We make pipe inspection gear and sell it through dealers to drainage and road contractors.
Many of them want a small four-wheel inspection crawler, battery-driven and radio-controlled, for jobs too small for a van-mounted system.

1. Volume is 200 a year. Works cost must be at most 1,500 euro each, with at most 12,000 euro of tooling in the first year.
2. It works in round pipes from 450 mm bore upward and goes down a 600 mm round manhole on a hook. One person carries it, so the mass is at most 12.5 kg.
3. At least 50 mm of clearance over stones and shallow water. Broken glass and wire ends must not strand it.
4. At least 0.3 m/s on the level. It climbs 20° on clean concrete, stays put there without power, and stops within 1 s of losing its signal.
5. Live video, aimed at least 80° to each side, 15° down and 80° up. It brings its own forward light, and gives a view for backing out. The lifting point must not block either view.
6. Two hours of run time on an 11.1 V nominal supply, like our other field kit. It recharges within 8 h from the 19 V, 2 A adapter our dealers stock (5.5 x 2.5 mm plug).
7. Protection to IP54.
8. A dead crawler is dragged out backward by rope, with up to 150 N, and must not rear up.
9. A dealer can change the battery and main fuse with hex keys, without removing wheels, drives or camera.
10. We have milling, turning, sheet-metal and assembly bays. Outside suppliers do castings, forgings, extrusions, plastic and rubber moulding, printing, spinning, heat treatment, finishing and electronics.

**Design reasoning**

**What the pipe and the manhole allow**

I budget 9.7 kg, but solid tyres may bring the crawler to about 11 kg. I therefore take loads at 108 N, or 27 N a wheel if shared evenly, and ten times that for a knock on one wheel.

Wheel size comes from the clearance. With 200 mm tyres the axles stand 100 mm up, the floor 64 mm and the hatch below it 61 mm. On 150 mm tyres the same box would drop 25 mm, to 36 mm, which misses the 50 mm.

The axles are 280 mm apart and the track is 208 mm. The tyres' outer corners then lie on a circle of 2 x √(236² + 125²) = 534 mm, inside the manhole. In a 450 mm bore the crawler sits about 34 mm higher than on a flat floor. The tilt axis is then at most 75 mm from the pipe's axis, and the camera's corner reaches 92 mm further and 26 mm sideways. That leaves 225 - √(167² + 26²) = 56 mm to the wall.

**Four drives that hold on a slope**

A wheel can pass on only what friction allows: 0.8 x 27 N x 0.1 m = 2.2 N·m. That covers skid turns. One motor a side with a chain would need twice that, and a broken chain would stop the whole side. I use four 12 V worm gear motors rated 2.2 N·m, with 4 N·m peak. Together they push 4 x 2.2 / 0.1 = 88 N, against 108 x sin 20° = 37 N on the slope. The worms lock, so no brake is needed.

The motors lie lengthwise. Two gearboxes, each 33 mm deep, stand back to back with 4 mm between them, which sets the inside width at 95 mm.

A wheel straight on the gearbox shaft would hang 69 mm out. A 270 N knock would put 270 x 69 x 32 / (π x 8³) = 370 MPa in that 8 mm shaft. So each wheel has its own 12 mm stub shaft in two 6001 bearings 20 mm apart, where the same knock gives about 60 MPa. The outer bearing takes 56.5 / 20 = 2.8 times the wheel load, or 760 N in that knock, against a static rating of about 2.3 kN. The shaft is stainless 420, hardened and ground for the seal's lip. A D-shaped socket takes the flatted motor shaft, 11.5 mm deep, so no separate coupling is needed.

**Tyres that can't go flat**

An air tyre fails on glass. A plain solid one is heavy: the 18 round cells and the smaller holes between them take about 0.25 kg out of each tyre, or 1 kg in all. The tyre is compression-moulded natural rubber, the one piece that gets its own mould.

The rim is two identical spun halves of 1.5 mm 5052. They enter the tyre from either side, and six M5 screws clamp them to the hub. Each bead is squeezed 1.2 mm between the lips. I estimate that a slimy tyre slips at about 15 N·m, against the 4 N·m peak. This is still to be tested.

**A box without casting tools**

A die-cast hull would need a tool well beyond the 12,000 euro. The box is instead routed from 10 mm 6061 plate, with 8 mm deep pockets that leave a 2 mm skin. The plates stay thick mainly where threads, seals and bearing carriers need it.

Deck, floor and ends are located by rebates and tenons and bonded with silicone. The two side plates then close square onto 1.5 mm cords in 1.15 mm grooves, so no seal is wiped. Each has 20 M3 screws. Brackets, tilt arm and top housing are laser-cut sheet, nearly all of it bent. The camera shroud and the button holder are printed from nylon powder.

**Battery from below**

Reaching the pack through the deck would mean removing the top housing, the radio unit and the power board. It comes out downward instead, strapped to a hatch with eight countersunk screws, through an 88 x 73 mm opening. The main fuse and plug ride on the strap, and the plug's lead lets it hang below the belly. The price is a crawler laid on its side for the job.

The pack holds 6.4 Ah. Two hours allow a mean of 3.2 A. Radio, cameras and lamps take 0.3 + 0.28 + 0.54 = 1.1 A, which leaves 2.1 A for drives and servos. With everything stalled the draw is 12 A for the motors at their 3 A limits, about 4.5 A for the servos and 1.1 A for the rest: 17.6 A, under the 20 A fuse.

**Aiming the camera**

A pan servo stands between two sheet cheeks and carries a double-shaft tilt servo in a U bracket. If the whole 0.23 kg tilting part sat at the lens, 90 mm out, it would need 0.2 N·m; the servo is rated 1.9. The whole 0.42 kg head, taken 125 mm off the pan axis on a 20° slope, needs 0.18 N·m against 0.8. A separate turntable bearing would spare the pan servo from knocks, but adds height and cost, so I leave it out. What knock the servo's own bearings stand is still to be worked out.

The tilt arm is held on both sides, by the servo's horn and by an idler on a small bearing. The lamps sit in a fixed bezel on the front plate. This keeps their leads still, but a camera aimed sideways gets only stray light. Whether that gives a usable picture must be tried in a dark pipe; if not, the shroud needs a lamp of its own.

**Lifting and dragging**

A folding bail of 15 x 4 mm stainless strip pivots above the middle of the box. Even as a simply supported bar, its crosspiece sees 108 x 127 / 4 / 40 = 86 MPa, below the yield of 304 and 515 / 86 = 6 times under its breaking strength. Lifting gear needs 4, and a 3 mm strip, at 151 MPa, would reach only 3.4. Nylon washers hold it where it is put. It lands aft on the power button's bezel, which stands 0.3 mm above the cap, and forward on a small stop above the leads.

The towing eye is 86 mm up. A 150 N pull there tips with 12.9 N·m, while even at 9.7 kg the weight holds with 95 x 0.14 = 13.3 N·m. Above about 89 mm the lighter crawler would rear.

**Leads and boards**

Two motor boards, a power board and a control board hang under the deck, away from water on the floor. Servos, radio and button plug into sealed M8 sockets in the deck. The front camera's lead makes an open loop to the radio unit, so pan is limited to 90° each way. The antenna sits on the rear plate, outside the metal and facing the operator.

**Order of assembly**

Bearing cartridges and motors go on the side plates. Floor, ends and deck are joined, the inner leads are plugged in through the open sides, and the side plates close before the silicone cures. Hatch, camera head, deck fittings, bail and wheels follow. A camera is changed after lifting off the top housing.

**Check against the brief**

- Cost and tooling: not costed. Routed plate, bent sheet, spun rims and a single mould serve them, but both must be priced against the 1,500 euro a crawler and the 12,000 euro before the design is released.
- 450 mm bore: met, with about 55 mm left in the camera's worst pose.
- Manhole: met at 534 mm if it hangs level; the hang is to be tested.
- Mass: met against 12.5 kg, at the 9.7 kg budget and at the 11 kg estimate. Weigh the first one.
- Clearance: met, 61 mm. Glass and wire: a puncture can't strand it, as there is no air to lose; wire winding round an axle is to be tested.
- Speed: met at 11.1 V, where 250°/s unloaded gives 0.44 m/s. If speed falls evenly up to the 4 N·m peak, it drops to the required 0.3 m/s only at 4 x (1 - 0.3 / 0.44) = 1.3 N·m a wheel, more than even the 20° slope takes. At 9 V the unloaded speed is about 0.35 m/s, so a nearly empty pack is to be tested.
- Slope: met on clean concrete, which needs friction of 0.36. On slime at 0.2 it slides above about 11°.
- Stop on lost signal: to be tested; the firmware is still to be written.
- Aim: met with the bail folded aft, 90° each side, 20° down, 90° up. Folded forward, the bail is in the shroud's way when the camera looks square to the side and 20° down; at 15° down it clears by only about 1 mm. Were the bail's forward stop 1 mm higher, it would be 0.4 mm. So either the bail must be stopped upright, to fold only aft, or the leads under it must be moved so that it can lie lower. Forward light and rear view: met, by two lamps and a rear camera. The folded bail lies behind both lenses.
- Run time: to be tested. I estimate a mean of 2.8 A, so 6.4 / 2.8 = 2.3 h.
- Supply: met, 11.1 V from three cells in series. Recharge: to be tested. 6.4 Ah at 1.5 A takes 4.3 h plus the final taper, and a timer ends it at 6.6 h.
- IP54: to be tested. The servos stand in the open and set the limit.
- Dragging: not yet shown at 150 N on the level. At 9.7 kg it holds by only 3%, and only if the centre of mass lies midway between the axles or further forward. Both must be measured, and the eye set lower if they fall short. Down a 20° slope it is missed: at 9.7 kg the weight holds with less than 95 x cos 20° x 0.14 = 12.5 N·m. Before release the buyer must say whether the full 150 N has to hold there. Even with the mass centred no higher than the axles, the eye would then have to drop to (12.5 - 95 x sin 20° x 0.1) / 150 = 0.062 m, below the floor, and its 36 mm ring would reach down to 44 mm and miss the clearance. If the full pull has to hold there, another guard against rearing must be worked out, which the model doesn't have. From what slope on it rears is to be tested.
- Fuse: met. Battery: met if the spare pack is sold ready on a hatch, with strap, connector and fuse holder. A bare pack would miss it: the old one must be peeled off its foam pads, and the connector's two M3 nuts need a 5.5 mm spanner. The buyer has yet to be asked about selling it so, and the spare's price is still to be worked out.

design.py (build123d, millimetres) builds the pieces and their assembly, and ends with product, the parts list, where each made piece names the folder of its shop programs. Its other words: bodies: what moves as one, the first standing still; joins: how the copies of a body hold; joints: a tree, each at 0 in the pose drawn; holds_by: the pair that keeps a setting, or hand, or load; stops: copies that meet at the end of a range; rolls: how it runs on the floor; cables: drawn only; order: each copy with the way it comes from, and how far; show: about six seconds of the product at work; along: threaded on before the wire is fixed; yearly: how many are made in a year; spec: the ratings, loads, sizes and flows of such a product; drives: what moves each axis; tools: tool points with their payload. Part 1 of 3:

FILE: design.py
"""Four-wheel pipeline inspection crawler. It drives toward -x; its left side is -y."""

import math

from build123d import *


# ---------------------------------------------------------------- sizes: screws
CLEAR = {2.5: 2.9, 3: 3.4, 4: 4.5, 5: 5.5, 6: 6.6}  # ISO 273 clearance holes
PITCH = {2.5: 0.45, 3: 0.5, 4: 0.7, 5: 0.8, 6: 1, 6.35: 0.7, 8: 1, 10: 0.75, 12: 1, 19: 1}
THREAD_DEPTH = {3: 7, 4: 7.6}  # blind, so that the box stays tight
INSERT_L = {3: 4, 4: 6}  # heat-set inserts
CORD, CORD_GROOVE_W, CORD_GROOVE_DEPTH = 1.5, 2, 1.15  # the O-rings of box, lamps and axles
FINE_CORD, FINE_GROOVE_W, FINE_GROOVE_DEPTH = 1, 1.35, 0.78  # those under the flanges of the fittings in deck and rear plate
LEAD_IN, SET_SCREW_L = 0.5, 6
# Set screws, and all screws in metal that have no locknut, go in with medium threadlocker

# ---------------------------------------------------------------- sizes: chassis
AXLE_X, AXLE_Z = 140, 100
BOX_L, BOX_H, INNER_W, PLATE_T, BELLY = 366, 105, 95, 10, 64
DECK_Z = BELLY + BOX_H
INNER_Y = INNER_W / 2
OUTER_Y = INNER_Y + PLATE_T
EDGE_BREAK, SEAM_BREAK = 0.8, 0.5
FINE_BREAK = 0.3  # on the other outer edges of deck, floor, end plates and hatch, which a hand meets
POCKET_DEPTH, POCKET_R = 8, 5.5  # lightening pockets inside all plates, between the blind threads
DECK_POCKETS = [(-170, -81, -19, 19), (-153, -118, -38, 38), (-97, -69, -38, -10), (-97, -69, 16, 38), (-97, -81, -38, 38), (-97, 102, -31, -10), (-97, 102, 16, 31),
                (-55, -3, -31, 31), (7, 102, -31, 31), (-41, 19, -38, -5), (-41, 19, 5, 38), (27, 50, -38, 38), (60, 102, -38, 38), (60, 170, -12, 12), (60, 145, -18, 18),
                (117, 145, -38, 38), *[(x0, x1, -44, 44) for x0, x1 in ((-153, -139), (-131, -118), (-41, -4), (7, 19), (27, 41), (60, 86), (117, 131))]]
FLOOR_POCKETS = [(-169, -54, -38, 38), (54, 169, -38, 38),
                 *[(*sorted((s * x0, s * x1)), -44, 44) for s in (-1, 1) for x0, x1 in ((54, 86), (94, 131), (139, 169))]]
# The four cross joints are bonded for good with a silicone that cures; its beads end under the side seals
REBATE, BEAD = 2.5, 1.5  # the deck's step over each end plate, and the chamfer that holds the bead in its corner
TENON_T, TENON_L, DADO_W, DADO_DEPTH = 4, 2.5, 4.2, 2  # the floor's tenons bottom in the end plates, and leave a 0.5 seam above and below
END_H = BOX_H - PLATE_T + REBATE
FLOOR_L = BOX_L - 2 * (PLATE_T - DADO_DEPTH)
HATCH_L, HATCH_W, HATCH_T, HATCH_R, HATCH_SINK_D = 110, 94, 3, 10, 6.8  # under the belly; battery, main fuse and plug come out on it
OPENING_L, OPENING_W, HATCH_CORD_OUT = 88, 73, 2
HATCH_SCREWS = [(s * x, t * y) for x, y in ((50, 21), (22.5, 42.5)) for s in (-1, 1) for t in (-1, 1)]
LEDGE_L, LEDGE_W, LEDGE_H, LEDGE_THREAD_L = 12, 42, 5, 5.5  # they lead the hatch into the opening, and take the strap's screws
LEDGE_X = (OPENING_L - LEDGE_L) / 2 - 0.5
SIDE_INSET, SIDE_PITCH, SIDE_CBORE_D, SIDE_CBORE_DEPTH = 4.5, 45, 6.2, 3.2
SIDE_ROW = [k * SIDE_PITCH for k in range(-3, 4)]
CORNER_X = BOX_L / 2 - SIDE_INSET
DECK_ROW = [-CORNER_X, *SIDE_ROW, CORNER_X]
END_ROW = [BELLY + SIDE_INSET, BELLY + BOX_H / 2]
SIDE_SCREWS = [  # x, z
    *[(x, DECK_Z - SIDE_INSET) for x in DECK_ROW],
    *[(x, BELLY + SIDE_INSET) for x in SIDE_ROW],
    *[(x, z) for x in (-CORNER_X, CORNER_X) for z in END_ROW],
]
CORD_INSET, CORD_CORNER_R = 8, 4  # the side plate's seal, which stays on the plates' edges round each corner
SIDE_POCKET = [(78, -25.5), (78, -13), (92, -13), (92, -25.5), (119, -25.5), (119, 21), (161, 21), (161, -25.5), (172.5, -25.5), (172.5, 58.5),
               (18, 58.5), (18, 18.5), (6.5, 18.5), (6.5, 58.5)]  # one half, from axle height
SIDE_BOSS_D = 13  # left standing for each motor bracket's upper screw
FRONT_POCKETS = [(12, 77, -33, 33), (27, 48, -44, 44), (60, 92, -8, 8), (65.5, 77, -44, 44), (65.5, 89, -44, -27), (65.5, 89, 27, 44)]  # up from the belly
REAR_POCKETS = [(31, 92, -37, 37), (12, 46, -44, -9), (12, 46, 9, 44), (59, 92, -44, 44)]
BUMPER_Z = 85.5
PORT_D, PORT_HOLE_D, PORT_FLANGE_D = 12, 12.2, 17  # the M12 x 1 fittings in the rear plate
PORTS = {"antenna": (126, 17), "charge": (120, -24), "vent": (145, -24)}  # height, and offset to the left; the vent stays above the water
SOCKET_HEAD_L, CAP_THREAD_L, ANTENNA_W, ANTENNA_T = 2, 6, 44, 12
EYE_Z, EYE_D, EYE_L = 86, 6, 13  # for the recovery rope, low enough that a dead crawler slides and doesn't rear

# ---------------------------------------------------------------- sizes: lamps
BEZEL_W, BEZEL_H, BEZEL_T, BEZEL_R, BEZEL_Z = 92, 50, 12, 5, 141.5
BEZEL_SCREW_Y, BEZEL_SCREW_DZ, BEZEL_CBORE_D, BEZEL_CBORE_DEPTH = 38.5, 16.5, 8, 2.5
BEZEL_SCREWS = [(y, BEZEL_Z + dz) for y in (-BEZEL_SCREW_Y, BEZEL_SCREW_Y) for dz in (-BEZEL_SCREW_DZ, BEZEL_SCREW_DZ)]
LAMP_Y, LAMP_Z, LAMP_MOUTH_D, LAMP_CONE, LAMP_FACE_D = 18, 148, 25, 3.5, 19
LAMP_SEAT_D, LAMP_SEAT_DEPTH, WINDOW_T = 28.2, 8, 1.5
BUNG_D, LAMP_LEAD_D, BUNG_SEAL_D = 10, 10.5, 13.8  # a lamp's bung, a hole that passes its plug, and the O-ring's recess
WINDOW_D = LAMP_SEAT_D - 0.4
LAMP_T = LAMP_SEAT_DEPTH - WINDOW_T - CORD_GROOVE_DEPTH

# ---------------------------------------------------------------- sizes: wheel drive, all
GEARBOX_L, GEARBOX_W, GEARBOX_H, GEARBOX_END = 58, 40, 33, 18
CAN_D, CAN_L, TAG_L, TAG_SPREAD, ENCODER_D, ENCODER_L = 31.5, 52, 8, 10.5, 17, 6
MOTOR_SHAFT_D, MOTOR_SHAFT_L, MOTOR_FLAT, MOTOR_FLAT_L, MOTOR_BUSH_D, MOTOR_THREAD_L = 8, 15, 3, 12, 13, 8
MOTOR_HOLES = [(x, y) for x in (-35, 13) for y in (-15, 15)]
MOTOR_FACE_Y = 35
BRACKET_T, BRACKET_W, BRACKET_NOSE, BRACKET_WEB_X, BRACKET_END_X = 2, 49, 19, -45, -62
BRACKET_HOLES = [(-56, y) for y in (-19.5, 19.5)]
BEARING_6001, BEARING_684 = (12, 17.1, 28, 8), (4, 5.6, 9, 4)  # bore, inner ring, outside, width
SHAFT_D, BEARING_D, BEARING_W, HUB_BORE = BEARING_6001[0], BEARING_6001[2], BEARING_6001[3], 10
SPACER_L, COLLAR_D, INNER_SPACER_BORE, OUTER_SPACER_BORE, OUTER_SPACER_D = 12, 15, SHAFT_D + 0.1, 24.5, BEARING_D - 0.1
SEAL_D, SEAL_W, LAND_D, LAND_L = 22, 7, 20, 2
SPIGOT_D, NOSE_D, CARRIER_FLANGE_D, CARRIER_FLANGE_T, CARRIER_PCD = 35, 32, 52, 5.5, 44
CARRIER_Y, BEARING_Z, CARRIER_GROOVE_Z = 40, 3.5, 11
SPIGOT_L = OUTER_Y - CARRIER_Y
CARRIER_BORE_L = BEARING_Z + 2 * BEARING_W + SPACER_L
CARRIER_L = CARRIER_BORE_L + LAND_L + SEAL_W + 0.5  # the hub's boss covers the seal, 0.5 off the nose
SHAFT_Y, SHAFT_L, SOCKET_DEPTH, SOCKET_PLAY = 38.5, 60, 12, 0.1
RELIEF_D, RELIEF_PITCH, SOCKET_BLEND = 3, 4.8, 0.5  # the end mill runs out past both corners of the socket's flat
COLLAR_L = CARRIER_Y + BEARING_Z - SHAFT_Y
CLIP_GROOVE_D, CLIP_GROOVE_W, CLIP_T = 11.5, 1.1, 1  # DIN 471, shaft 12
BORE_GROOVE_D, BORE_GROOVE_W, BORE_CLIP_T = 29.4, 1.3, 1.2  # DIN 472, bore 28
KEY_W, KEY_L, KEYSEAT_DEPTH, KEYWAY_TO, KEY_Y = 3, 12, 1.8, 6.4, 90  # DIN 6885 A, shaft 10

# ---------------------------------------------------------------- sizes: wheel
TRACK, TYRE_R, TYRE_W = 208, 100, 55
HUB_Y, HUB_BOSS_D, HUB_BOSS_L, HUB_FLANGE_D, HUB_FLANGE_T, PILOT_D, PILOT_L = 81.5, 24, 17, 73, 4, 33, 2.5
HUB_L = HUB_BOSS_L + HUB_FLANGE_T + PILOT_L
HUB_SCREW_D, HUB_SCREW_Z, HUB_LEAD_IN = 4, KEY_Y - HUB_Y - 1.5, 0.3
CLIP_Y = CARRIER_Y + CARRIER_BORE_L
WHEEL_PCD, WHEEL_SCREWS = 60, 6
CLINCH_D, CLINCH_L, CLINCH_BITE = 6.35, 1, 0.08  # the wheel nuts' knurled shanks, pressed into the hub so that no spanner is needed
LIP_R, SEAT_R, RIM_WALL, WELL_R = 66.5, 63.5, 1.5, 56.5
WELL_Z, STEP_Z, STEP_BLEND, WEB_BLEND = 8.5, 15, 3, 3
LIP_BLEND, LIP_TRIM = 2 * RIM_WALL, 1  # the lip is spun to a full quarter round, since a tighter one cracks, and then trimmed
# The bore is stretched onto the rim's seats, and the wheel's screws squeeze both beads between its lips: a slimy tyre grips with about 15 N m
TYRE_STRETCH, BEAD_SQUEEZE, BEAD_R = 1.4, 1.2, 2.5
FLUTE_R, FLUTE_W = 65, 11  # under each cell the bore is fluted, behind the lips, so that its lands cut through slime
SHOULDER_R, SHOULDER_Z, SHOULDER_MID, WALL_R = 97.3, 16.5, (93.3, 24.4), 87.5
CELLS, CELL_D, CELL_R, DOT_D, DOT_R, WEDGE_SIDE, WEDGE_R = 18, 15.5, 78, 4.4, 70.3, 7.6, 82.6
BLOCKS, GROOVE_W, GROOVE_DEPTH, RING_GROOVE_DEPTH, BLOCK_IN, BLOCK_OUT, GROOVE_END_Z = 36, 1.6, 1.4, 2, 5.5, 11, 25.6
WHEEL_SPIN = [194, 189, 170, 200]  # keyways: front left, rear left, front right, rear right
TYRE_SPIN = [9, 10, 0, 0]  # each tyre on its rim

# ---------------------------------------------------------------- sizes: camera head
SHEET_T = 1.5
PAN_L, PAN_W, PAN_H, PAN_AXIS = 66, 30, 56, 16.5  # PAN_AXIS, TILT_AXIS: from the nearer end of the case
EAR_L, EAR_T, EAR_DOWN, EAR_PITCH, EAR_Y, EAR_HOLE_D = 83, 4, 15, 75, 8.9, 5.5
PAN_RIBS, PAN_SEAMS = (33.5, 40, 46.5), (18, 51)  # down from the case's top
TILT_L, TILT_W, TILT_H, TILT_AXIS, TILT_CAP_H = 65, 30, 48, 15, 14
TILT_HOLES_X, TILT_HOLE_PITCH, SERVO_THREAD_L = 35, 24, 8  # four M2.5 in each side, behind the axis
SERVO_COLLAR_D, SERVO_COLLAR_H, GEAR_COVER_D = 18, 2, 14
SPLINE_D, SPLINE_L, PAN_TEETH, TILT_TEETH, SPLINE_THREAD_L = 8, 6, 15, 18, 7
HORN_D, HORN_T, HORN_TOP, HORN_HUB_D, HORN_PCD, HORN_HOLE_D = 25, 4.5, 7, 13, 19, 8.5
PAN_X = -123
PEDESTAL_X = PAN_X + PAN_AXIS - PAN_L / 2
PEDESTAL_H, PEDESTAL_Y, PEDESTAL_FOOT_Y, TAB_Y, NOTCH_DEPTH = 50, 18, 31.5, 1.5, 4.5
PEDESTAL_SCREW_DX, PEDESTAL_SCREW_Y, FOOT_R = 26.5, 25, 7
PEDESTAL_SCREWS = [(PEDESTAL_X + dx, y) for dx in (-PEDESTAL_SCREW_DX, PEDESTAL_SCREW_DX) for y in (-PEDESTAL_SCREW_Y, PEDESTAL_SCREW_Y)]
TAB_Z = DECK_Z + PEDESTAL_H  # the ears hang under the tabs
PAN_TOP_Z = TAB_Z - SHEET_T - EAR_T + EAR_DOWN
YOKE_Z = PAN_TOP_Z + SERVO_COLLAR_H + HORN_TOP
YOKE_W, YOKE_H, YOKE_HOLE_D = 32, 35.5, 10
TILT_X, TILT_Z = PAN_X - TILT_HOLES_X, 257.5
ARM_T, ARM_W, ARM_L = 2, 26, 31
ARM_Y = TILT_H / 2 + SERVO_COLLAR_H + HORN_TOP  # the arm's inner faces
ARM_SCREWS = [(y, z) for y in (-22, 22) for z in (-7, 7)]
CABLE_WAY_D, CABLE_WAY_DZ, GROMMET_D, GROMMET_L = 12, 2, 15, ARM_T + 1  # the way passes the camera's plug; the shroud's collar lines the arm's hole
IDLER_T, IDLER_BORE, IDLER_LEAD_IN, IDLER_LIP_D, IDLER_LIP_T = BEARING_684[3], BEARING_684[2] - 0.007, 0.3, 7.6, 1
SHROUD_X = TILT_X - ARM_L
SHROUD_D, SHROUD_W, SHROUD_H, SHROUD_R, SHROUD_BEVEL, SHROUD_BACK_T = 33, 72, 58, 6, 5.5, 7
SHROUD_BLEND, CHIN_W, CHIN_BEVEL = 3, 50, 8.5  # the lower edge is cut back further, to pass the pedestal at full down tilt
PAD_H, PAD_T, PAD_DEEP = 29, 1.5, 8  # the camera's screw pads
CAMERA_BACK_W, CAMERA_BACK_H, CAMERA_BACK_L, CAMERA_W, CAMERA_H, CAMERA_L = 61, 51, 25, 52, 44, 48
CAMERA_SCREW_DEPTH, CAMERA_SCREW_DZ, CAMERA_PLAY = 29, 10.5, 0.3
VISOR_L, VISOR_H, LENS_BOSS_D, LENS_RING_D, LENS_D = 3.5, 7, 35, 27, 20
EAR_WASHER_T = 0.5
STRIP_L, STRIP_W, STRIP_T = 30, EAR_L - EAR_PITCH, 3  # a tapped strip under each ear, where no spanner has room

# ---------------------------------------------------------------- sizes: deck fittings
HOUSING_X, HOUSING_L, HOUSING_W, HOUSING_H, HOUSING_FOOT_Y, HOUSING_BEND_R = -4.5, 168, 63, 39, 45.5, 2
HOUSING_SCREW_DX, HOUSING_SCREW_Y, HOUSING_TOP_DX, HOUSING_TOP_Y = 59.5, 39, 78, 22.5
HOUSING_SCREWS = [(HOUSING_X + dx, y) for dx in (-HOUSING_SCREW_DX, HOUSING_SCREW_DX) for y in (-HOUSING_SCREW_Y, HOUSING_SCREW_Y)]
HOLDER_X = HOUSING_X + HOUSING_L / 2
HOLDER_L, HOLDER_W, HOLDER_TOP_Z, HOLDER_HEAD_H, HOLDER_BLOCK_L, HOLDER_H, HOLDER_CUT = 31, 59, 214, 14, 15, 29, 12
TONGUE_L, TONGUE_H, BUTTON_NUT_W, HOLDER_PANEL_T = 30, 10, 22, 5
BUTTON_X, BUTTON_D, BUTTON_HEAD_D, BUTTON_HEAD_T, BUTTON_CAP_D, BUTTON_DEPTH, BUTTON_TAB_L, BUTTON_TRAVEL = 95.5, 19, 22, 2, 14.5, 30, 7, 2.5
REAR_X, REAR_Z, REAR_W, REAR_PITCH, REAR_LOCK_DZ = 150.5, 218, 58, 6, 11
REAR_BACK, REAR_SEAM, REAR_FACE, REAR_LOW, REAR_HIGH = -16, -10, 25, -21, 23  # the case, from its pivot
REAR_BAND_X, REAR_BAND_H, REAR_LUG_D = 1, 1.5, 8  # the raised band round its back, and the lugs of its cover's screws
STAND_Y, STAND_FOOT_L, STAND_TOE_Y, STAND_SCREW_Y, STAND_DISC_R, STAND_WASHER_T = 31, 34, 47, 17, 16.5, 1
STAND_SCREWS = [(REAR_X, y) for y in (-STAND_SCREW_Y, STAND_SCREW_Y)]
RADIO_X, RADIO_L, RADIO_W, RADIO_H, RADIO_SCREW_DX = -29, 50, 56, 28, 31
RADIO_SCREWS = [(RADIO_X + dx, 0) for dx in (-RADIO_SCREW_DX, RADIO_SCREW_DX)]
DECK_SOCKETS = {"pan": (40, -21.5, 180), "tilt": (40, -3, 180), "radio": (40, 15.5, 180), "button": (69, 17, -90)}  # x, y and the way its plug points
M8_THREAD_D, M8_HOLE_D, M8_FACE, M8_TAIL, M8_OUTLET_Z, M8_OUTLET_L = 10, 10.2, 3, 11, 15, 22  # IEC 61076-2-104 sockets and plugs
M8_COLLAR_D, M8_COLLAR_L, M8_BODY_D, M8_BODY_L, M8_BOOT_L, M8_FLANGE_D, M8_CRIMP_D, M8_CRIMP_L = 10.5, 7, 9.5, 20, 10, 11.5, 5.2, 16
COAX_AT, COAX_D, COAX_HOLE_D, COAX_FACE, COAX_TAIL, COAX_OUTLET_Z, COAX_OUTLET_L = (57, -12), 6.35, 6.5, 2, 9, 10.5, 12  # SMA, 1/4-36
STOP_SCREW, STOP_W, STOP_T, STOP_H, STOP_WEB_X, STOP_TIP_X = (-75, -4), 18, 2, 35.5, -85, -97  # the bail lands on it, above the leads
P_CLIP_AT, P_CLIP_W, P_CLIP_T, P_CLIP_REACH = (-70.5, 10.5), 9, 1.2, 11  # grips the front camera's plug, and takes its lead's pull
P_CLIP_R = M8_BODY_D / 2 + P_CLIP_T
CAMERA_SOCKET_AT = P_CLIP_AT[1] + P_CLIP_REACH, P_CLIP_R  # y and height of the socket in each end of the radio unit
DECK_TOP_THREADS = [*PEDESTAL_SCREWS, *HOUSING_SCREWS, *STAND_SCREWS, *RADIO_SCREWS, P_CLIP_AT, STOP_SCREW]
DECK_SPARE_THREADS = [(107, y) for y in (-22, 22)]  # M3, left empty

# ---------------------------------------------------------------- sizes: bail
PIVOT_Z, BAIL_L, BAIL_W, BAIL_T, BAIL_BEND_R, BAIL_ANGLE = 187, 98, 15, 4, 4, 32
LUG_W, LUG_T, LUG_TOP_Z, LUG_BOTTOM_Z, LUG_TOP_R, LUG_R, LUG_ACCESS_D = 36, 2.5, 197, 118, 15, 5, 10
LUG_SCREWS = [(x, z) for x in (-13, 13) for z in (123.5, 150.5)]
WASHER_T = 1.6
BAIL_Y = OUTER_Y + LUG_T + WASHER_T  # the bail's inner faces

# ---------------------------------------------------------------- sizes: battery and boards, all
BATTERY_L, BATTERY_W, BATTERY_H, BATTERY_R = 57, 70, 38, 8
FOAM_W, FOAM_T, FOAM_SQUEEZED = 52, 3, 2  # a pad under the pack and one over it, which keeps the strap's edges and studs off the cells
BATTERY_TOP_Z = BELLY + FOAM_SQUEEZED + BATTERY_H
STRAP_Z = BATTERY_TOP_Z + FOAM_SQUEEZED
STRAP_W, STRAP_IN_X, STRAP_END_X, STRAP_SCREW_Y = 40, BATTERY_L / 2 + 1, 42.5, 15  # it draws the pack down onto the hatch
STRAP_SCREWS = [(x, y) for x in (-LEDGE_X, LEDGE_X) for y in (-STRAP_SCREW_Y, STRAP_SCREW_Y)]
POLE_W, POLE_L, POLE_LAP, POLES, POLE_BACK_X = 7.9, 24.6, 8, 3, -18  # Powerpole 15/45 housings, side by side: plus, minus and thermistor
WING_T, WING_X, WING_Y, STUD_D = 3, POLE_BACK_X + 8, 16, 3
STUDS = [(WING_X, y) for y in (-WING_Y, WING_Y)]
FUSE_HOLDER_T, FUSE_HOLDER_W, FUSE_HOLDER_H, FUSE_LUG_T = 10, 20, 15, 2
FUSE_T, FUSE_W, FUSE_H, BLADE_T, BLADE_W, BLADE_L = 3.8, 10.9, 8.8, 0.8, 2.8, 7.5  # ISO 8820-3 mini blade fuse
CONTACT_GRIP = 0.04  # by which the sprung contacts of socket and fuse holder close on what they hold
BOARD_L, POWER_BOARD_L, BOARD_W, BOARD_T, BOARD_R, BOARD_HOLE_D, BOARD_HOLE_IN, STANDOFF_L = 52, 76, 78, 1.6, 3, 3.2, 4, 8
BOARD_HOLES = {length: [(s * (length / 2 - BOARD_HOLE_IN), t * (BOARD_W / 2 - BOARD_HOLE_IN)) for s in (-1, 1) for t in (-1, 1)] for length in (BOARD_L, POWER_BOARD_L)}
BOARD_X = {"front": -135, "control": -79, "power": -11, "rear": 135}  # the power board lies over the hatch
BOARD_Z = DECK_Z - PLATE_T - STANDOFF_L
STANDOFFS = [(x + dx, y) for name, x in BOARD_X.items() for dx, y in BOARD_HOLES[POWER_BOARD_L if name == "power" else BOARD_L]]
MOTOR_PLUGS = {"supply": (17, 0), "motor a": (17, 21), "motor b": (17, -21), "encoder a": (-22, 22), "encoder b": (-22, -22), "signals": (-22, 0)}
POWER_PLUGS = {"battery": (-11, 32), "thermistor": (13, 34.5), "charge": (24, 34.5), "button": (-32, 23), "front": (-31, -3), "rear": (32, -3), "control": (-32, -19),
               "lamp a": (-21, -25), "lamp b": (-21, -33), "tilt": (-4, -32), "pan": (16, -32)}
CONTROL_PLUGS = {"supply": (-19, 22), "radio": (-19, -12), "front": (19, 15), "rear": (19, -15)}

UP, DOWN = (Align.CENTER, Align.CENTER, Align.MIN), (Align.CENTER, Align.CENTER, Align.MAX)


# ---------------------------------------------------------------- shared sketches
def circle_of(diameter, count, start=0):
    """Points spaced evenly on a circle."""
    turns = [math.radians(start + 360 * k / count) for k in range(count)]
    return [(diameter / 2 * math.cos(a), diameter / 2 * math.sin(a)) for a in turns]


def mirrored(half):
    """A symmetric run of points from its half at positive x."""
    return [(-x, y) for x, y in reversed(half)] + list(half)


def outline(points, plane=Plane.XZ):
    """A face through corners (u, v) or, rounded, (u, v, radius)."""
    with BuildSketch(plane) as face:
        Polygon(*[p[:2] for p in points], align=None)
        for u, v, radius in (p for p in points if len(p) == 3):
            fillet(face.vertices().sort_by_distance((u, v, 0))[0], radius)
    return face.sketch


def bent(section, plane):
    """The cut face of bent sheet; section is (corners of the middle line, thickness, inner radius)."""
    points, thickness, radius = section
    with BuildSketch(plane) as face:
        with BuildLine():
            FilletPolyline(*points, radius=radius + thickness / 2)
        trace(line_width=thickness)
    return face.sketch


def pockets(boxes):
    """Round-cornered pockets (x0, x1, y0, y1), which may run into each other."""
    with BuildSketch() as plan:
        for x0, x1, y0, y1 in boxes:
            with Locations(((x0 + x1) / 2, (y0 + y1) / 2)):
                RectangleRounded(x1 - x0, y1 - y0, POCKET_R)
    return plan.sketch


def side_outline():
    """About axle height."""
    with BuildSketch() as plan:
        with Locations((0, BELLY + BOX_H / 2 - AXLE_Z)):
            RectangleRounded(BOX_L, BOX_H, 1.5)
    return plan.sketch


def end_outline():
    """x runs up from the belly."""
    with BuildSketch() as plan:
        Rectangle(END_H, INNER_W, align=(Align.MIN, Align.CENTER))
    return plan.sketch


def bezel_outline():
    with BuildSketch() as plan:
        RectangleRounded(BEZEL_H, BEZEL_W, BEZEL_R)
    return plan.sketch


def side_pocket():
    with BuildSketch() as plan:
        add(outline([(x, y, POCKET_R) for x, y in mirrored(SIDE_POCKET)], Plane.XY))
        with Locations(*[(x, y) for x, y in SIDE_INNER_THREADS if y > 0]):
            Circle(SIDE_BOSS_D / 2, mode=Mode.SUBTRACT)
    return plan.sketch


def inside_cord(beyond=0):
    """What the side seal's middle line encloses, grown by a distance."""
    with BuildSketch() as plan:
        with Locations((0, BELLY + BOX_H / 2 - AXLE_Z)):
            RectangleRounded(BOX_L - 2 * (CORD_INSET - beyond), BOX_H - 2 * (CORD_INSET - beyond), CORD_CORNER_R + beyond)
    return plan.sketch


def cord_groove():
    return inside_cord(CORD_GROOVE_W / 2) - inside_cord(-CORD_GROOVE_W / 2)


def hatch_opening(beyond=0):
    with BuildSketch() as plan:
        RectangleRounded(OPENING_L + 2 * beyond, OPENING_W + 2 * beyond, POCKET_R + beyond)
    return plan.sketch


def hatch_groove():
    return hatch_opening(HATCH_CORD_OUT + CORD_GROOVE_W / 2) - hatch_opening(HATCH_CORD_OUT - CORD_GROOVE_W / 2)


def edge_threads(points):
    """Places of the side screws' threads in both long edges of a plate; points are (x, z)."""
    return [Location((x, side * INNER_Y, z), (-90 * side, 0, 0)) for x, z in points for side in (-1, 1)]


# ---------------------------------------------------------------- chassis
SIDE_HOLES = [(x, z - AXLE_Z) for x, z in SIDE_SCREWS]
SIDE_OUTER_THREADS = [(s * AXLE_X + x, y) for s in (-1, 1) for x, y in circle_of(CARRIER_PCD, 4, 45)] + [(x, z - AXLE_Z) for x, z in LUG_SCREWS]
SIDE_INNER_THREADS = [(s * (AXLE_X + x), y) for s in (-1, 1) for x, y in BRACKET_HOLES]


def make_side_plate():
    """Inner face on z = 0, axles on y = 0."""
    with BuildPart() as plate:
        extrude(side_outline(), amount=PLATE_T)
        chamfer(plate.faces().sort_by(Axis.Z)[-1].edges(), EDGE_BREAK)
        chamfer(plate.faces().sort_by(Axis.Z)[0].edges(), SEAM_BREAK)
        extrude(side_pocket(), amount=POCKET_DEPTH, dir=(0, 0, 1), mode=Mode.SUBTRACT)
        extrude(cord_groove(), amount=CORD_GROOVE_DEPTH, dir=(0, 0, 1), mode=Mode.SUBTRACT)
        with Locations(*[(x, y, PLATE_T) for x, y in SIDE_HOLES]):
            CounterBoreHole(CLEAR[3] / 2, SIDE_CBORE_D / 2, SIDE_CBORE_DEPTH)
        with Locations((-AXLE_X, 0, PLATE_T), (AXLE_X, 0, PLATE_T)):  # the carriers' seats
            Hole(SPIGOT_D / 2)
        mouths = plate.edges().filter_by(GeomType.CIRCLE).group_by(Axis.Z)[-1]
        chamfer(mouths.group_by(SortBy.RADIUS)[-1], LEAD_IN)
        with Locations(*[(x, y, PLATE_T) for x, y in SIDE_OUTER_THREADS], *SIDE_INNER_THREADS):
            Hole(2, THREAD_DEPTH[4])
    return plate.part


DECK_EDGE = [(x, PLATE_T - SIDE_INSET) for x in DECK_ROW]


def make_deck():
    """It carries the boards, and goes in before the side plates; underside on z = 0."""
    with BuildPart() as deck:
        Box(BOX_L, INNER_W, PLATE_T, align=UP)
        chamfer(deck.edges().filter_by(Axis.Y).group_by(Axis.Z)[-1], EDGE_BREAK)
        chamfer(deck.edges().filter_by(Axis.X).group_by(Axis.Z)[-1], FINE_BREAK)
        with GridLocations(BOX_L - PLATE_T, 0, 2, 1):
            Box(PLATE_T, INNER_W, REBATE, align=UP, mode=Mode.SUBTRACT)
        extrude(pockets(DECK_POCKETS), amount=POCKET_DEPTH, dir=(0, 0, 1), mode=Mode.SUBTRACT)
        with Locations(*[(x, y, PLATE_T) for x, y in DECK_TOP_THREADS]):
            Hole(2, THREAD_DEPTH[4])
        with Locations(*STANDOFFS, *[(x, y, PLATE_T) for x, y in DECK_SPARE_THREADS], *edge_threads(DECK_EDGE)):
            Hole(1.5, THREAD_DEPTH[3])
        with Locations(*[(x, y) for x, y, _ in DECK_SOCKETS.values()]):
            Hole(M8_HOLE_D / 2)
        with Locations(COAX_AT):
            Hole(COAX_HOLE_D / 2)
    return deck.part


FLOOR_EDGE = [(x, SIDE_INSET) for x in SIDE_ROW]


def belly_outline():
    """The floor between its tenons."""
    with BuildSketch() as plan:
        Rectangle(FLOOR_L - 2 * TENON_L, INNER_W)
    return plan.sketch


def make_floor():
    with BuildPart() as floor:
        extrude(belly_outline(), amount=PLATE_T)
        chamfer(floor.edges().group_by(Axis.Z)[0], FINE_BREAK)
        with Locations((0, 0, PLATE_T / 2)):
            Box(FLOOR_L, INNER_W, TENON_T)
        extrude(Pos(0, 0, PLATE_T) * pockets(FLOOR_POCKETS), amount=POCKET_DEPTH, dir=(0, 0, -1), mode=Mode.SUBTRACT)
        extrude(hatch_opening(), amount=PLATE_T, dir=(0, 0, 1), mode=Mode.SUBTRACT)
        extrude(hatch_groove(), amount=CORD_GROOVE_DEPTH, dir=(0, 0, 1), mode=Mode.SUBTRACT)
        with Locations(*HATCH_SCREWS, *edge_threads(FLOOR_EDGE)):
            Hole(1.5, THREAD_DEPTH[3])
    return floor.part


def hatch_outline():
    with BuildSketch() as plan:
        RectangleRounded(HATCH_L, HATCH_W, HATCH_R)
    return plan.sketch


def ledges():
    with BuildSketch() as plan:
        with GridLocations(2 * LEDGE_X, 0, 2, 1):
            RectangleRounded(LEDGE_L, LEDGE_W, 2)
    return plan.sketch


def make_hatch():
    """Outer face on z = 0."""
    with BuildPart() as hatch:
        extrude(ledges(), amount=HATCH_T + LEDGE_H)
        chamfer(hatch.edges().group_by(Axis.Z)[-1], LEAD_IN)
        extrude(hatch_outline(), amount=HATCH_T)
        chamfer(hatch.faces().sort_by(Axis.Z)[0].edges(), FINE_BREAK)
        with Locations(*[(x, y, HATCH_T + LEDGE_H) for x, y in STRAP_SCREWS]):
            Hole(1.5, LEDGE_THREAD_L)
        with Locations(*[Location((x, y, 0), (180, 0, 0)) for x, y in HATCH_SCREWS]):
            CounterSinkHole(CLEAR[3] / 2, HATCH_SINK_D / 2, counter_sink_angle=90)
    return hatch.part


END_EDGE = [(z - BELLY, PLATE_T - SIDE_INSET) for z in END_ROW]
FRONT_THREADS = [(z - BELLY, y) for y, z in BEZEL_SCREWS + [(-BEZEL_SCREW_Y, BUMPER_Z), (BEZEL_SCREW_Y, BUMPER_Z)]]
FRONT_LEADS = [(LAMP_Z - BELLY, y) for y in (-LAMP_Y, LAMP_Y)]


def end_plate(boxes):
    """Inner face on z = 0; x runs up from the belly."""
    with BuildPart() as plate:
        extrude(end_outline(), amount=PLATE_T)
        chamfer(plate.edges().filter_by(Axis.Y).group_by(Axis.Z)[-1].sort_by(Axis.X)[0], EDGE_BREAK)
        chamfer(plate.edges().group_by(Axis.Z)[-1].sort_by(Axis.X)[1:], FINE_BREAK)
        chamfer(plate.edges().filter_by(Axis.Y).group_by(Axis.Z)[0].sort_by(Axis.X)[0], FINE_BREAK)
        chamfer(plate.edges().filter_by(Axis.Y).group_by(Axis.Z)[0].sort_by(Axis.X)[-1], BEAD)
        with Locations((PLATE_T / 2, 0)):
            Box(DADO_W, INNER_W, DADO_DEPTH, align=UP, mode=Mode.SUBTRACT)
        extrude(pockets(boxes), amount=POCKET_DEPTH, mode=Mode.SUBTRACT)
        with Locations(*edge_threads(END_EDGE)):
            Hole(1.5, THREAD_DEPTH[3])
    return plate.part


def make_front_plate():
    with BuildPart() as plate:
        add(end_plate(FRONT_POCKETS))
        with Locations(*[(x, y, PLATE_T) for x, y in FRONT_THREADS]):
            Hole(2, THREAD_DEPTH[4])
        with Locations(*[(x, y, PLATE_T) for x, y in FRONT_LEADS]):
            CounterBoreHole(LAMP_LEAD_D / 2, BUNG_SEAL_D / 2, CORD_GROOVE_DEPTH)
    return plate.part


PORT_HOLES = [(z - BELLY, y) for z, y in PORTS.values()]


def make_rear_plate():
    with BuildPart() as plate:
        add(end_plate(REAR_POCKETS))
        with Locations(*PORT_HOLES):
            Hole(PORT_HOLE_D / 2)
        with Locations((EYE_Z - BELLY, 0)):  # the eye goes in on thread sealant
            Hole(EYE_D / 2)
    return plate.part


BEZEL_HOLES = [(z - BEZEL_Z, y) for y, z in BEZEL_SCREWS]
BEZEL_LAMPS = [(LAMP_Z - BEZEL_Z, y) for y in (-LAMP_Y, LAMP_Y)]


def make_lamp_bezel():
    """Back on z = 0; x runs up."""
    with BuildPart() as bezel:
        extrude(bezel_outline(), amount=BEZEL_T)
        chamfer(bezel.faces().sort_by(Axis.Z)[-1].edges(), EDGE_BREAK)
        with Locations(*BEZEL_LAMPS):
            Hole(LAMP_SEAT_D / 2, LAMP_SEAT_DEPTH)
        with Locations(*[(x, y, BEZEL_T) for x, y in BEZEL_LAMPS]):
            CounterSinkHole(LAMP_MOUTH_D / 2, LAMP_MOUTH_D / 2 + LAMP_CONE, counter_sink_angle=90)
        with Locations(*[(x, y, BEZEL_T) for x, y in BEZEL_HOLES]):
            CounterBoreHole(CLEAR[4] / 2, BEZEL_CBORE_D / 2, BEZEL_CBORE_DEPTH)
    return bezel.part


def make_lamp_window():
    return ring(0, WINDOW_D, WINDOW_T)


# ---------------------------------------------------------------- wheel drive; z runs out along the axle
def ring(bore, outside, length):
    with BuildPart() as part:
        Cylinder(outside / 2, length, align=UP)
        if bore:
            Hole(bore / 2)
    return part.part


MOTOR_BRACKET = ([(BRACKET_NOSE, BRACKET_T / 2), (BRACKET_WEB_X, BRACKET_T / 2),
                  (BRACKET_WEB_X, INNER_Y - MOTOR_FACE_Y - BRACKET_T / 2), (BRACKET_END_X, INNER_Y - MOTOR_FACE_Y - BRACKET_T / 2)], BRACKET_T, BRACKET_T)


def make_motor_bracket():
    with BuildPart() as bracket:
        extrude(bent(MOTOR_BRACKET, Plane.XZ), amount=BRACKET_W / 2, both=True)
        corners = bracket.edges().filter_by(Axis.Z).group_by(Axis.X)
        fillet(corners[0] + corners[-1], 3)
        Hole(MOTOR_BUSH_D / 2 + 0.5)
        with Locations(*MOTOR_HOLES, *BRACKET_HOLES):
            Hole(CLEAR[4] / 2)
    return bracket.part


CARRIER_FIT_D = SPIGOT_D - 0.04
CARRIER_GROOVE_D = SPIGOT_D - 2 * CORD_GROOVE_DEPTH


def make_bearing_carrier():
    """It reaches through the side plate, so that the bearings stand 20 apart."""
    with BuildPart() as carrier:
        Cylinder(CARRIER_FIT_D / 2, SPIGOT_L, align=UP)
        Cylinder(NOSE_D / 2, CARRIER_L, align=UP)
        ends = carrier.edges().filter_by(GeomType.CIRCLE).sort_by(Axis.Z)
        chamfer([ends[0], ends[-1]], LEAD_IN)
        with Locations((0, 0, SPIGOT_L)):
            Cylinder(CARRIER_FLANGE_D / 2, CARRIER_FLANGE_T, align=UP)
        with Locations((0, 0, CARRIER_GROOVE_Z)):
            add(ring(CARRIER_GROOVE_D, SPIGOT_D + 1, CORD_GROOVE_W), mode=Mode.SUBTRACT)
        Hole(LAND_D / 2)
        with Locations(Rot(180, 0, 0)):  # H7 for two 6001 bearings
            CounterSinkHole(BEARING_D / 2, BEARING_D / 2 + LEAD_IN, CARRIER_BORE_L, 90)
        with Locations((0, 0, BEARING_Z)):
            Cylinder(BORE_GROOVE_D / 2, BORE_GROOVE_W, align=DOWN, mode=Mode.SUBTRACT)
        with Locations((0, 0, CARRIER_L)):  # H8 for a 12 x 22 x 7 shaft seal
            CounterSinkHole(SEAL_D / 2, SEAL_D / 2 + LEAD_IN, CARRIER_L - CARRIER_BORE_L - LAND_L, 90)
        with PolarLocations(CARRIER_PCD / 2, 4, 45):
            Hole(CLEAR[4] / 2)
    return carrier.part


def make_inner_spacer():
    return ring(INNER_SPACER_BORE, COLLAR_D, SPACER_L)


def make_outer_spacer():
    return ring(OUTER_SPACER_BORE, OUTER_SPACER_D, SPACER_L)


CLIP_GROOVE_Z, SHOULDER_L, SEAL_LEAD_IN = CLIP_Y - SHAFT_Y, HUB_Y - SHAFT_Y, (0.3, 1)
JOURNAL_D, HUB_SEAT_D = SHAFT_D + 0.005, HUB_BORE - 0.03
SOCKET_BORE, SOCKET_FLAT = MOTOR_SHAFT_D + SOCKET_PLAY, MOTOR_FLAT + SOCKET_PLAY / 2
RELIEF_X = SOCKET_FLAT - RELIEF_D / 2


def make_stub_shaft():
    """Its milled D-shaped socket takes the motor's flatted 8 mm shaft, and carries the torque by its form."""
    radial, along = SEAL_LEAD_IN
    with BuildPart() as shaft:
        Cylinder(COLLAR_D / 2, COLLAR_L, align=UP)
        Cylinder(HUB_SEAT_D / 2, SHAFT_L, align=UP)
        ends = shaft.edges().filter_by(GeomType.CIRCLE).sort_by(Axis.Z)
        chamfer([ends[0], ends[-1]], LEAD_IN)
        Cylinder(JOURNAL_D / 2, SHOULDER_L - along, align=UP)  # k5 for the bearings and the seal's lip
        with Locations((0, 0, SHOULDER_L)):
            Cone(JOURNAL_D / 2, JOURNAL_D / 2 - radial, along, align=DOWN)
        with Locations((0, 0, COLLAR_L), (0, 0, CLIP_GROOVE_Z)):  # the grinding relief and the circlip's groove
            add(ring(CLIP_GROOVE_D, SHAFT_D + 1, CLIP_GROOVE_W), mode=Mode.SUBTRACT)
        with BuildSketch() as socket:
            Circle(SOCKET_BORE / 2)
            with Locations((RELIEF_X, 0)):
                Rectangle(SOCKET_BORE, SOCKET_BORE, align=(Align.MIN, Align.CENTER), mode=Mode.SUBTRACT)
                SlotCenterToCenter(RELIEF_PITCH, RELIEF_D, rotation=90)
            fillet(socket.vertices().filter_by_position(Axis.X, 0, RELIEF_X), 2 * SOCKET_BLEND)
        extrude(amount=SOCKET_DEPTH, mode=Mode.SUBTRACT)
        fillet(shaft.edges(Select.LAST).group_by(Axis.Z)[-1], SOCKET_BLEND)
        with Locations(Rot(180, 0, 0)):
            CounterSinkHole(MOTOR_FLAT, SOCKET_BORE / 2 + LEAD_IN, SOCKET_DEPTH / 2, 90)
        with BuildSketch(Plane.YZ.offset(HUB_BORE / 2 - KEYSEAT_DEPTH)):
            with Locations((0, KEY_Y - SHAFT_Y)):
                SlotOverall(KEY_L, KEY_W, rotation=90)
        extrude(amount=KEY_W, mode=Mode.SUBTRACT)
    return shaft.part


PILOT_FIT_D = PILOT_D - 0.2


def make_hub():
    with BuildPart() as hub:
        Cylinder(HUB_BOSS_D / 2, HUB_BOSS_L, align=UP)
        with Locations((0, 0, HUB_BOSS_L)):
            Cylinder(HUB_FLANGE_D / 2, HUB_FLANGE_T, align=UP)
            Cylinder(PILOT_FIT_D / 2, HUB_FLANGE_T + PILOT_L, align=UP)
        ends = hub.edges().filter_by(GeomType.CIRCLE).sort_by(Axis.Z)
        chamfer([ends[0], ends[-1]], LEAD_IN)
        with Locations(Rot(180, 0, 0)):
            CounterSinkHole(HUB_BORE / 2, HUB_BORE / 2 + HUB_LEAD_IN, counter_sink_angle=90)
        Box(KEYWAY_TO, KEY_W, HUB_L, align=(Align.MIN, Align.CENTER, Align.MIN), mode=Mode.SUBTRACT)
        with Locations(Location((0, 0, HUB_SCREW_Z), (0, 90, 0))):  # the set screw bears on the key
            Cylinder(HUB_SCREW_D / 2, HUB_BOSS_D, align=UP, mode=Mode.SUBTRACT)
        with PolarLocations(WHEEL_PCD / 2, WHEEL_SCREWS):
            Hole(CLINCH_D / 2)
    return hub.part


MOUTH_R, WELL_INNER_R = SEAT_R - RIM_WALL, WELL_R - RIM_WALL
STEP_SHIFT = RIM_WALL * math.tan(math.radians(22.5))  # keeps the wall even along the step
LIP_Z = TYRE_W / 2 - RIM_WALL
RIM_INSIDE = [(PILOT_D / 2, RIM_WALL), (WELL_INNER_R, RIM_WALL, WEB_BLEND), (WELL_INNER_R, WELL_Z + STEP_SHIFT, STEP_BLEND + RIM_WALL),
              (MOUTH_R, STEP_Z + STEP_SHIFT, STEP_BLEND), (MOUTH_R, TYRE_W / 2, LIP_BLEND + RIM_WALL), (LIP_R + LIP_TRIM, TYRE_W / 2)]
RIM_OUTSIDE = [(LIP_R + LIP_TRIM, LIP_Z), (SEAT_R, LIP_Z, LIP_BLEND), (SEAT_R, STEP_Z, STEP_BLEND + RIM_WALL), (WELL_R, WELL_Z, STEP_BLEND),
               (WELL_R, 0, WEB_BLEND + RIM_WALL), (PILOT_D / 2, 0)]


def make_rim():
    """One half of the split rim. Two go back to back into the tyre, led in by their cones, and the wheel's screws clamp them."""
    with BuildPart() as rim:
        revolve(outline(RIM_INSIDE + RIM_OUTSIDE), Axis.Z)
        Cylinder(LIP_R, TYRE_W, align=UP, mode=Mode.INTERSECT)
        with PolarLocations(WHEEL_PCD / 2, WHEEL_SCREWS):
            Hole(CLEAR[5] / 2)
    return rim.part


def tyre_section(under=0):
    """The tyre's section, or that of the carcass at a depth under the tread."""
    half, bore, bead = TYRE_W / 2, SEAT_R - TYRE_STRETCH, LIP_Z + BEAD_SQUEEZE
    with BuildSketch(Plane.XZ) as section:
        with BuildLine():
            ThreePointArc((SHOULDER_R - under, -SHOULDER_Z), (TYRE_R - under, 0), (SHOULDER_R - under, SHOULDER_Z))
            for s in (-1, 1):
                ThreePointArc((SHOULDER_R - under, s * SHOULDER_Z), (SHOULDER_MID[0] - under, s * SHOULDER_MID[1]), (WALL_R - under, s * half))
                Polyline((WALL_R - under, s * half), (LIP_R + 0.2, s * half), (LIP_R + 0.2, s * bead))
            FilletPolyline((LIP_R + 0.2, -bead), (bore, -bead), (bore, bead), (LIP_R + 0.2, bead), radius=BEAD_R)
        make_face()
    return section.sketch

def tread_groove():
    """One block's cross groove and its slanting inner edge, down to the carcass."""
    w, pitch = GROOVE_W / 2, 2 * math.pi * TYRE_R / BLOCKS - GROOVE_W / 2
    corners = [(-w, BLOCK_IN - w), (0, BLOCK_IN - w), (pitch, BLOCK_OUT - w), (pitch, BLOCK_OUT + w), (w, BLOCK_IN + w + 0.3), (w, GROOVE_END_Z), (-w, GROOVE_END_Z)]
    with BuildPart() as groove:
        extrude(outline(corners, Plane.YZ.offset(WALL_R - 2)), amount=TYRE_R - WALL_R + 3, dir=(1, 0, 0))
        revolve(Rot(0, 0, -20) * tyre_section(GROOVE_DEPTH), Axis.Z, 45, mode=Mode.SUBTRACT)
    return groove.part


def make_tyre():
    """Airless tyre: round cells with a wedge and a dot between each two, and two rows of tread blocks."""
    between = 180 / CELLS
    wedge = outline([(x, y, 1) for x, y in circle_of(2 * WEDGE_SIDE / math.sqrt(3), 3, 180)], Plane.XY)
    with BuildPart() as tyre:
        revolve(tyre_section(), Axis.Z)
        with BuildSketch(Plane.XZ):
            with Locations((SHOULDER_R, SHOULDER_Z), (SHOULDER_R, -SHOULDER_Z)):
                Rectangle(2 * RING_GROOVE_DEPTH, GROOVE_W)
        revolve(axis=Axis.Z, mode=Mode.SUBTRACT)
        groove = tread_groove()
        with PolarLocations(0, BLOCKS, 2):
            add([groove, Rot(0, 0, 180 / BLOCKS) * Rot(180, 0, 0) * groove], mode=Mode.SUBTRACT)
        with BuildSketch():
            with PolarLocations(CELL_R, CELLS):
                Circle(CELL_D / 2)
            with PolarLocations(FLUTE_R, CELLS):
                RectangleRounded(FLUTE_W, FLUTE_W, 2, align=(Align.MAX, Align.CENTER))
            with PolarLocations(DOT_R, CELLS, between):
                Circle(DOT_D / 2)
            with PolarLocations(WEDGE_R, CELLS, between):
                add(wedge)
        extrude(amount=TYRE_W, both=True, mode=Mode.SUBTRACT)
    return tyre.part


# ---------------------------------------------------------------- camera head
PEDESTAL_CHEEK = ([(PEDESTAL_FOOT_Y, SHEET_T / 2), (PEDESTAL_Y - SHEET_T / 2, SHEET_T / 2),
                   (PEDESTAL_Y - SHEET_T / 2, PEDESTAL_H - SHEET_T / 2), (TAB_Y, PEDESTAL_H - SHEET_T / 2)], SHEET_T, SHEET_T)


def make_pedestal_cheek():
    """A foot, a wall and two tabs for the pan servo's ears."""
    with BuildPart() as cheek:
        extrude(bent(PEDESTAL_CHEEK, Plane.YZ), amount=EAR_L / 2, both=True)
        corners = cheek.edges().filter_by(Axis.Z).group_by(Axis.Y)
        fillet(corners[-1], FOOT_R)
        fillet(cheek.edges().filter_by(Axis.Z).group_by(Axis.Y)[0], 2)
        with Locations((0, 0, PEDESTAL_H - NOTCH_DEPTH)):
            Box(PAN_L + 0.6, 2 * PEDESTAL_FOOT_Y, NOTCH_DEPTH, align=UP, mode=Mode.SUBTRACT)
        with Locations(*[p for s in (-1, 1) for p in ((s * PEDESTAL_SCREW_DX, PEDESTAL_SCREW_Y), (s * EAR_PITCH / 2, EAR_Y))]):
            Hole(CLEAR[4] / 2)
    return cheek.part


STRIP_HOLES = [(0, -EAR_Y), (0, EAR_Y)]


def strip_outline():
    with BuildSketch() as plan:
        RectangleRounded(STRIP_W, STRIP_L, 2)
    return plan.sketch


def make_nut_strip():
    with BuildPart() as strip:
        extrude(strip_outline(), amount=STRIP_T)
        with Locations(*STRIP_HOLES):
            Hole(2)
    return strip.part


PAN_BRACKET = (mirrored([(TILT_H / 2 + SHEET_T / 2, SHEET_T / 2), (TILT_H / 2 + SHEET_T / 2, YOKE_H)]), SHEET_T, SHEET_T)


def make_pan_bracket():
    with BuildPart() as bracket:
        extrude(bent(PAN_BRACKET, Plane.YZ), amount=YOKE_W / 2, both=True)
        fillet(bracket.edges().filter_by(Axis.Y).group_by(Axis.Z)[-1], 3)
        Hole(HORN_HOLE_D / 2)
        with PolarLocations(HORN_PCD / 2, 4, 45):
            Hole(CLEAR[3] / 2)
        with BuildSketch(Plane.XZ):
            with Locations((0, TILT_Z - YOKE_Z)):
                Circle(YOKE_HOLE_D / 2)
                with GridLocations(TILT_HOLE_PITCH, TILT_HOLE_PITCH, 2, 2):
                    Circle(CLEAR[2.5] / 2)
        extrude(amount=TILT_H, both=True, mode=Mode.SUBTRACT)
    return bracket.part


TILT_ARM = ([(y, x) for x, y in mirrored([(ARM_Y + ARM_T / 2, ARM_T / 2 - ARM_L), (ARM_Y + ARM_T / 2, ARM_W / 2)])], ARM_T, ARM_T)


def make_tilt_arm():
    """The tilt axis is y."""
    with BuildPart() as arm:
        extrude(bent(TILT_ARM, Plane.XY), amount=ARM_W / 2, both=True)
        with BuildSketch(Plane.XZ):
            Circle(ARM_W / 2)
            Rectangle(ARM_L, ARM_W, align=(Align.MAX, Align.CENTER))
        extrude(amount=2 * ARM_Y, both=True, mode=Mode.INTERSECT)
        with BuildSketch(Plane.XZ):
            Circle(HORN_HOLE_D / 2)
            with Locations(*circle_of(HORN_PCD, 4), *circle_of(HORN_PCD, 4, 135)[:2]):
                Circle(CLEAR[3] / 2)
        extrude(amount=2 * ARM_Y, both=True, mode=Mode.SUBTRACT)
        with BuildSketch(Plane.YZ.offset(-ARM_L)):
            with Locations((0, CABLE_WAY_DZ)):
                Circle(GROMMET_D / 2 + CAMERA_PLAY)
            with Locations(*ARM_SCREWS):
                Circle(CLEAR[3] / 2)
        extrude(amount=ARM_T, mode=Mode.SUBTRACT)
    return arm.part


def make_idler_disc():
    with BuildPart() as disc:
        with Locations((0, 0, IDLER_T)):  # M7 for a 684 bearing, which stands on z = 0
            Cylinder(HORN_D / 2, IDLER_T + IDLER_LIP_T, align=DOWN)
            CounterBoreHole(IDLER_LIP_D / 2, IDLER_BORE / 2, IDLER_T)
        chamfer(disc.faces().sort_by(Axis.Z)[-1].inner_wires().edges(), IDLER_LEAD_IN)
        with PolarLocations(HORN_PCD / 2, 4):
            Hole(1.5)
    return disc.part


def make_camera_shroud():
    """Back on z = 0, open toward +z; x runs up."""
    with BuildPart() as shroud:
        with BuildSketch():
            RectangleRounded(SHROUD_H, SHROUD_W, SHROUD_R)
        extrude(amount=SHROUD_D)
        chamfer(shroud.faces().sort_by(Axis.Z)[0].edges(), SHROUD_BEVEL)
        fillet(shroud.edges().group_by(Axis.Z)[2], SHROUD_BLEND)
        fillet(shroud.faces().sort_by(Axis.Z)[-1].edges(), 1.5)
        low = -SHROUD_H / 2
        extrude(outline([(low, 0), (low + CHIN_BEVEL, 0), (low, CHIN_BEVEL)]), amount=CHIN_W / 2, both=True, mode=Mode.SUBTRACT)
        with BuildSketch(Plane.XY.offset(SHROUD_BACK_T)):
            RectangleRounded(CAMERA_BACK_H + 2 * CAMERA_PLAY, CAMERA_BACK_W + 2 * CAMERA_PLAY, 1.5)
        extrude(amount=SHROUD_D, mode=Mode.SUBTRACT)
        with Locations((0, 0, SHROUD_D)):
            Box(PAD_H + 2 * CAMERA_PLAY, CAMERA_BACK_W + 2 * (PAD_T + CAMERA_PLAY), PAD_DEEP + 1.5, align=DOWN, mode=Mode.SUBTRACT)
        with Locations((CABLE_WAY_DZ, 0)):
            Cylinder(GROMMET_D / 2, GROMMET_L, align=DOWN)
            Hole(CABLE_WAY_D / 2)
        with Locations(*[(z, y) for y, z in ARM_SCREWS]):
            Hole(2, INSERT_L[3] + 1.5)
        with BuildSketch(Plane.XZ):
            with Locations((-CAMERA_SCREW_DZ, CAMERA_SCREW_DEPTH), (CAMERA_SCREW_DZ, CAMERA_SCREW_DEPTH)):
                Circle(CLEAR[3] / 2)
        extrude(amount=SHROUD_W, both=True, mode=Mode.SUBTRACT)
    return shroud.part


# ---------------------------------------------------------------- deck fittings
def hat(wall, height, foot, thickness, radius):
    """A hat section standing on its feet; wall and height are outside sizes."""
    return mirrored([(wall - thickness / 2, height - thickness / 2), (wall - thickness / 2, thickness / 2), (foot, thickness / 2)]), thickness, radius


TOP_HOUSING = hat(HOUSING_W / 2, HOUSING_H, HOUSING_FOOT_Y, SHEET_T, HOUSING_BEND_R)


def make_top_housing():
    with BuildPart() as housing:
        extrude(bent(TOP_HOUSING, Plane.YZ), amount=HOUSING_L / 2, both=True)
        corners = housing.edges().filter_by(Axis.Z).group_by(Axis.Y)
        fillet(corners[0] + corners[-1], FOOT_R)
        with GridLocations(2 * HOUSING_SCREW_DX, 2 * HOUSING_SCREW_Y, 2, 2):
            Hole(CLEAR[4] / 2)
        with GridLocations(2 * HOUSING_TOP_DX, 2 * HOUSING_TOP_Y, 2, 2):
            Hole(CLEAR[4] / 2)
    return housing.part


TONGUE_Z = DECK_Z + HOUSING_H - SHEET_T


def make_button_holder():
    """Top on z = 0; its tongue reaches under the housing's roof, at negative x."""
    w, cut = HOLDER_W / 2, HOLDER_CUT
    with BuildPart() as holder:
        plan = [(0, -w), (HOLDER_L - cut, -w, 8), (HOLDER_L, cut - w, 8), (HOLDER_L, w - cut, 8), (HOLDER_L - cut, w, 8), (0, w)]
        extrude(outline(plan, Plane.XY), amount=HOLDER_HEAD_H, dir=(0, 0, -1))
        fillet(holder.faces().sort_by(Axis.Z)[-1].edges(), 1.5)
        with Locations((HOLDER_BLOCK_L / 2, 0, -HOLDER_HEAD_H)):
            Box(HOLDER_BLOCK_L, HOLDER_W, HOLDER_H - HOLDER_HEAD_H, align=DOWN)
        with Locations((-TONGUE_L / 2, 0, TONGUE_Z - HOLDER_TOP_Z)):
            Box(TONGUE_L, HOLDER_W - 2, TONGUE_H, align=DOWN)
        chamfer(holder.edges().filter_by(Axis.X).filter_by_position(Axis.X, -TONGUE_L, -1).group_by(Axis.Z)[-1], 1)
        with Locations(*[(HOUSING_TOP_DX - HOUSING_L / 2, y, TONGUE_Z - HOLDER_TOP_Z) for y in (-HOUSING_TOP_Y, HOUSING_TOP_Y)]):
            Hole(2.5, INSERT_L[4] + 2)
        with Locations((BUTTON_X - HOLDER_X, 0)):
            Hole(BUTTON_D / 2 + 0.2)
        with BuildSketch(Plane.XY.offset(-HOLDER_PANEL_T)):  # holds the nut while the button is screwed in
            with Locations((BUTTON_X - HOLDER_X, 0)):
                RegularPolygon(BUTTON_NUT_W / 2 + 0.3, 6, major_radius=False, rotation=30)
        extrude(amount=-HOLDER_H, mode=Mode.SUBTRACT)
    return holder.part


BAIL_STOP = ([(6, STOP_T / 2), (STOP_WEB_X - STOP_SCREW[0], STOP_T / 2), (STOP_WEB_X - STOP_SCREW[0], STOP_H - STOP_T / 2),
              (STOP_TIP_X - STOP_SCREW[0], STOP_H - STOP_T / 2)], STOP_T, STOP_T)


def make_bail_stop():
    """Its screw is on z; its tongue reaches out under the housing's roof."""
    with BuildPart() as stop:
        extrude(bent(BAIL_STOP, Plane.XZ), amount=STOP_W / 2, both=True)
        corners = stop.edges().filter_by(Axis.Z).group_by(Axis.X)
        fillet(corners[0] + corners[-1], 3)
        Hole(CLEAR[4] / 2)
    return stop.part


def make_bail_bracket():
    """Inner face on z = 0, pivot at the origin."""
    w, top, bottom = LUG_W / 2, LUG_TOP_Z - PIVOT_Z, LUG_BOTTOM_Z - PIVOT_Z
    with BuildPart() as lug:
        extrude(outline([(-w, bottom, LUG_R), (w, bottom, LUG_R), (w, top, LUG_TOP_R), (-w, top, LUG_TOP_R)], Plane.XY), amount=LUG_T)
        Hole(CLEAR[6] / 2)
        with Locations((0, DECK_Z - SIDE_INSET - PIVOT_Z)):  # lets a key reach the side screw
            Hole(LUG_ACCESS_D / 2)
        with Locations(*[(x, z - PIVOT_Z) for x, z in LUG_SCREWS]):
            Hole(CLEAR[4] / 2)
    return lug.part


BAIL = (mirrored([(BAIL_Y + BAIL_T / 2, BAIL_L - BAIL_T / 2), (BAIL_Y + BAIL_T / 2, -BAIL_W / 2)]), BAIL_T, BAIL_BEND_R)


def make_bail():
    """Upright; the pivot is y."""
    with BuildPart() as bail:
        extrude(bent(BAIL, Plane.YZ), amount=BAIL_W / 2, both=True)
        with BuildSketch(Plane.XZ):
            Circle(BAIL_W / 2)
            Rectangle(BAIL_W, BAIL_L, align=(Align.CENTER, Align.MIN))
            Circle(3.15, mode=Mode.SUBTRACT)
        extrude(amount=2 * BAIL_Y, both=True, mode=Mode.INTERSECT)
    return bail.part
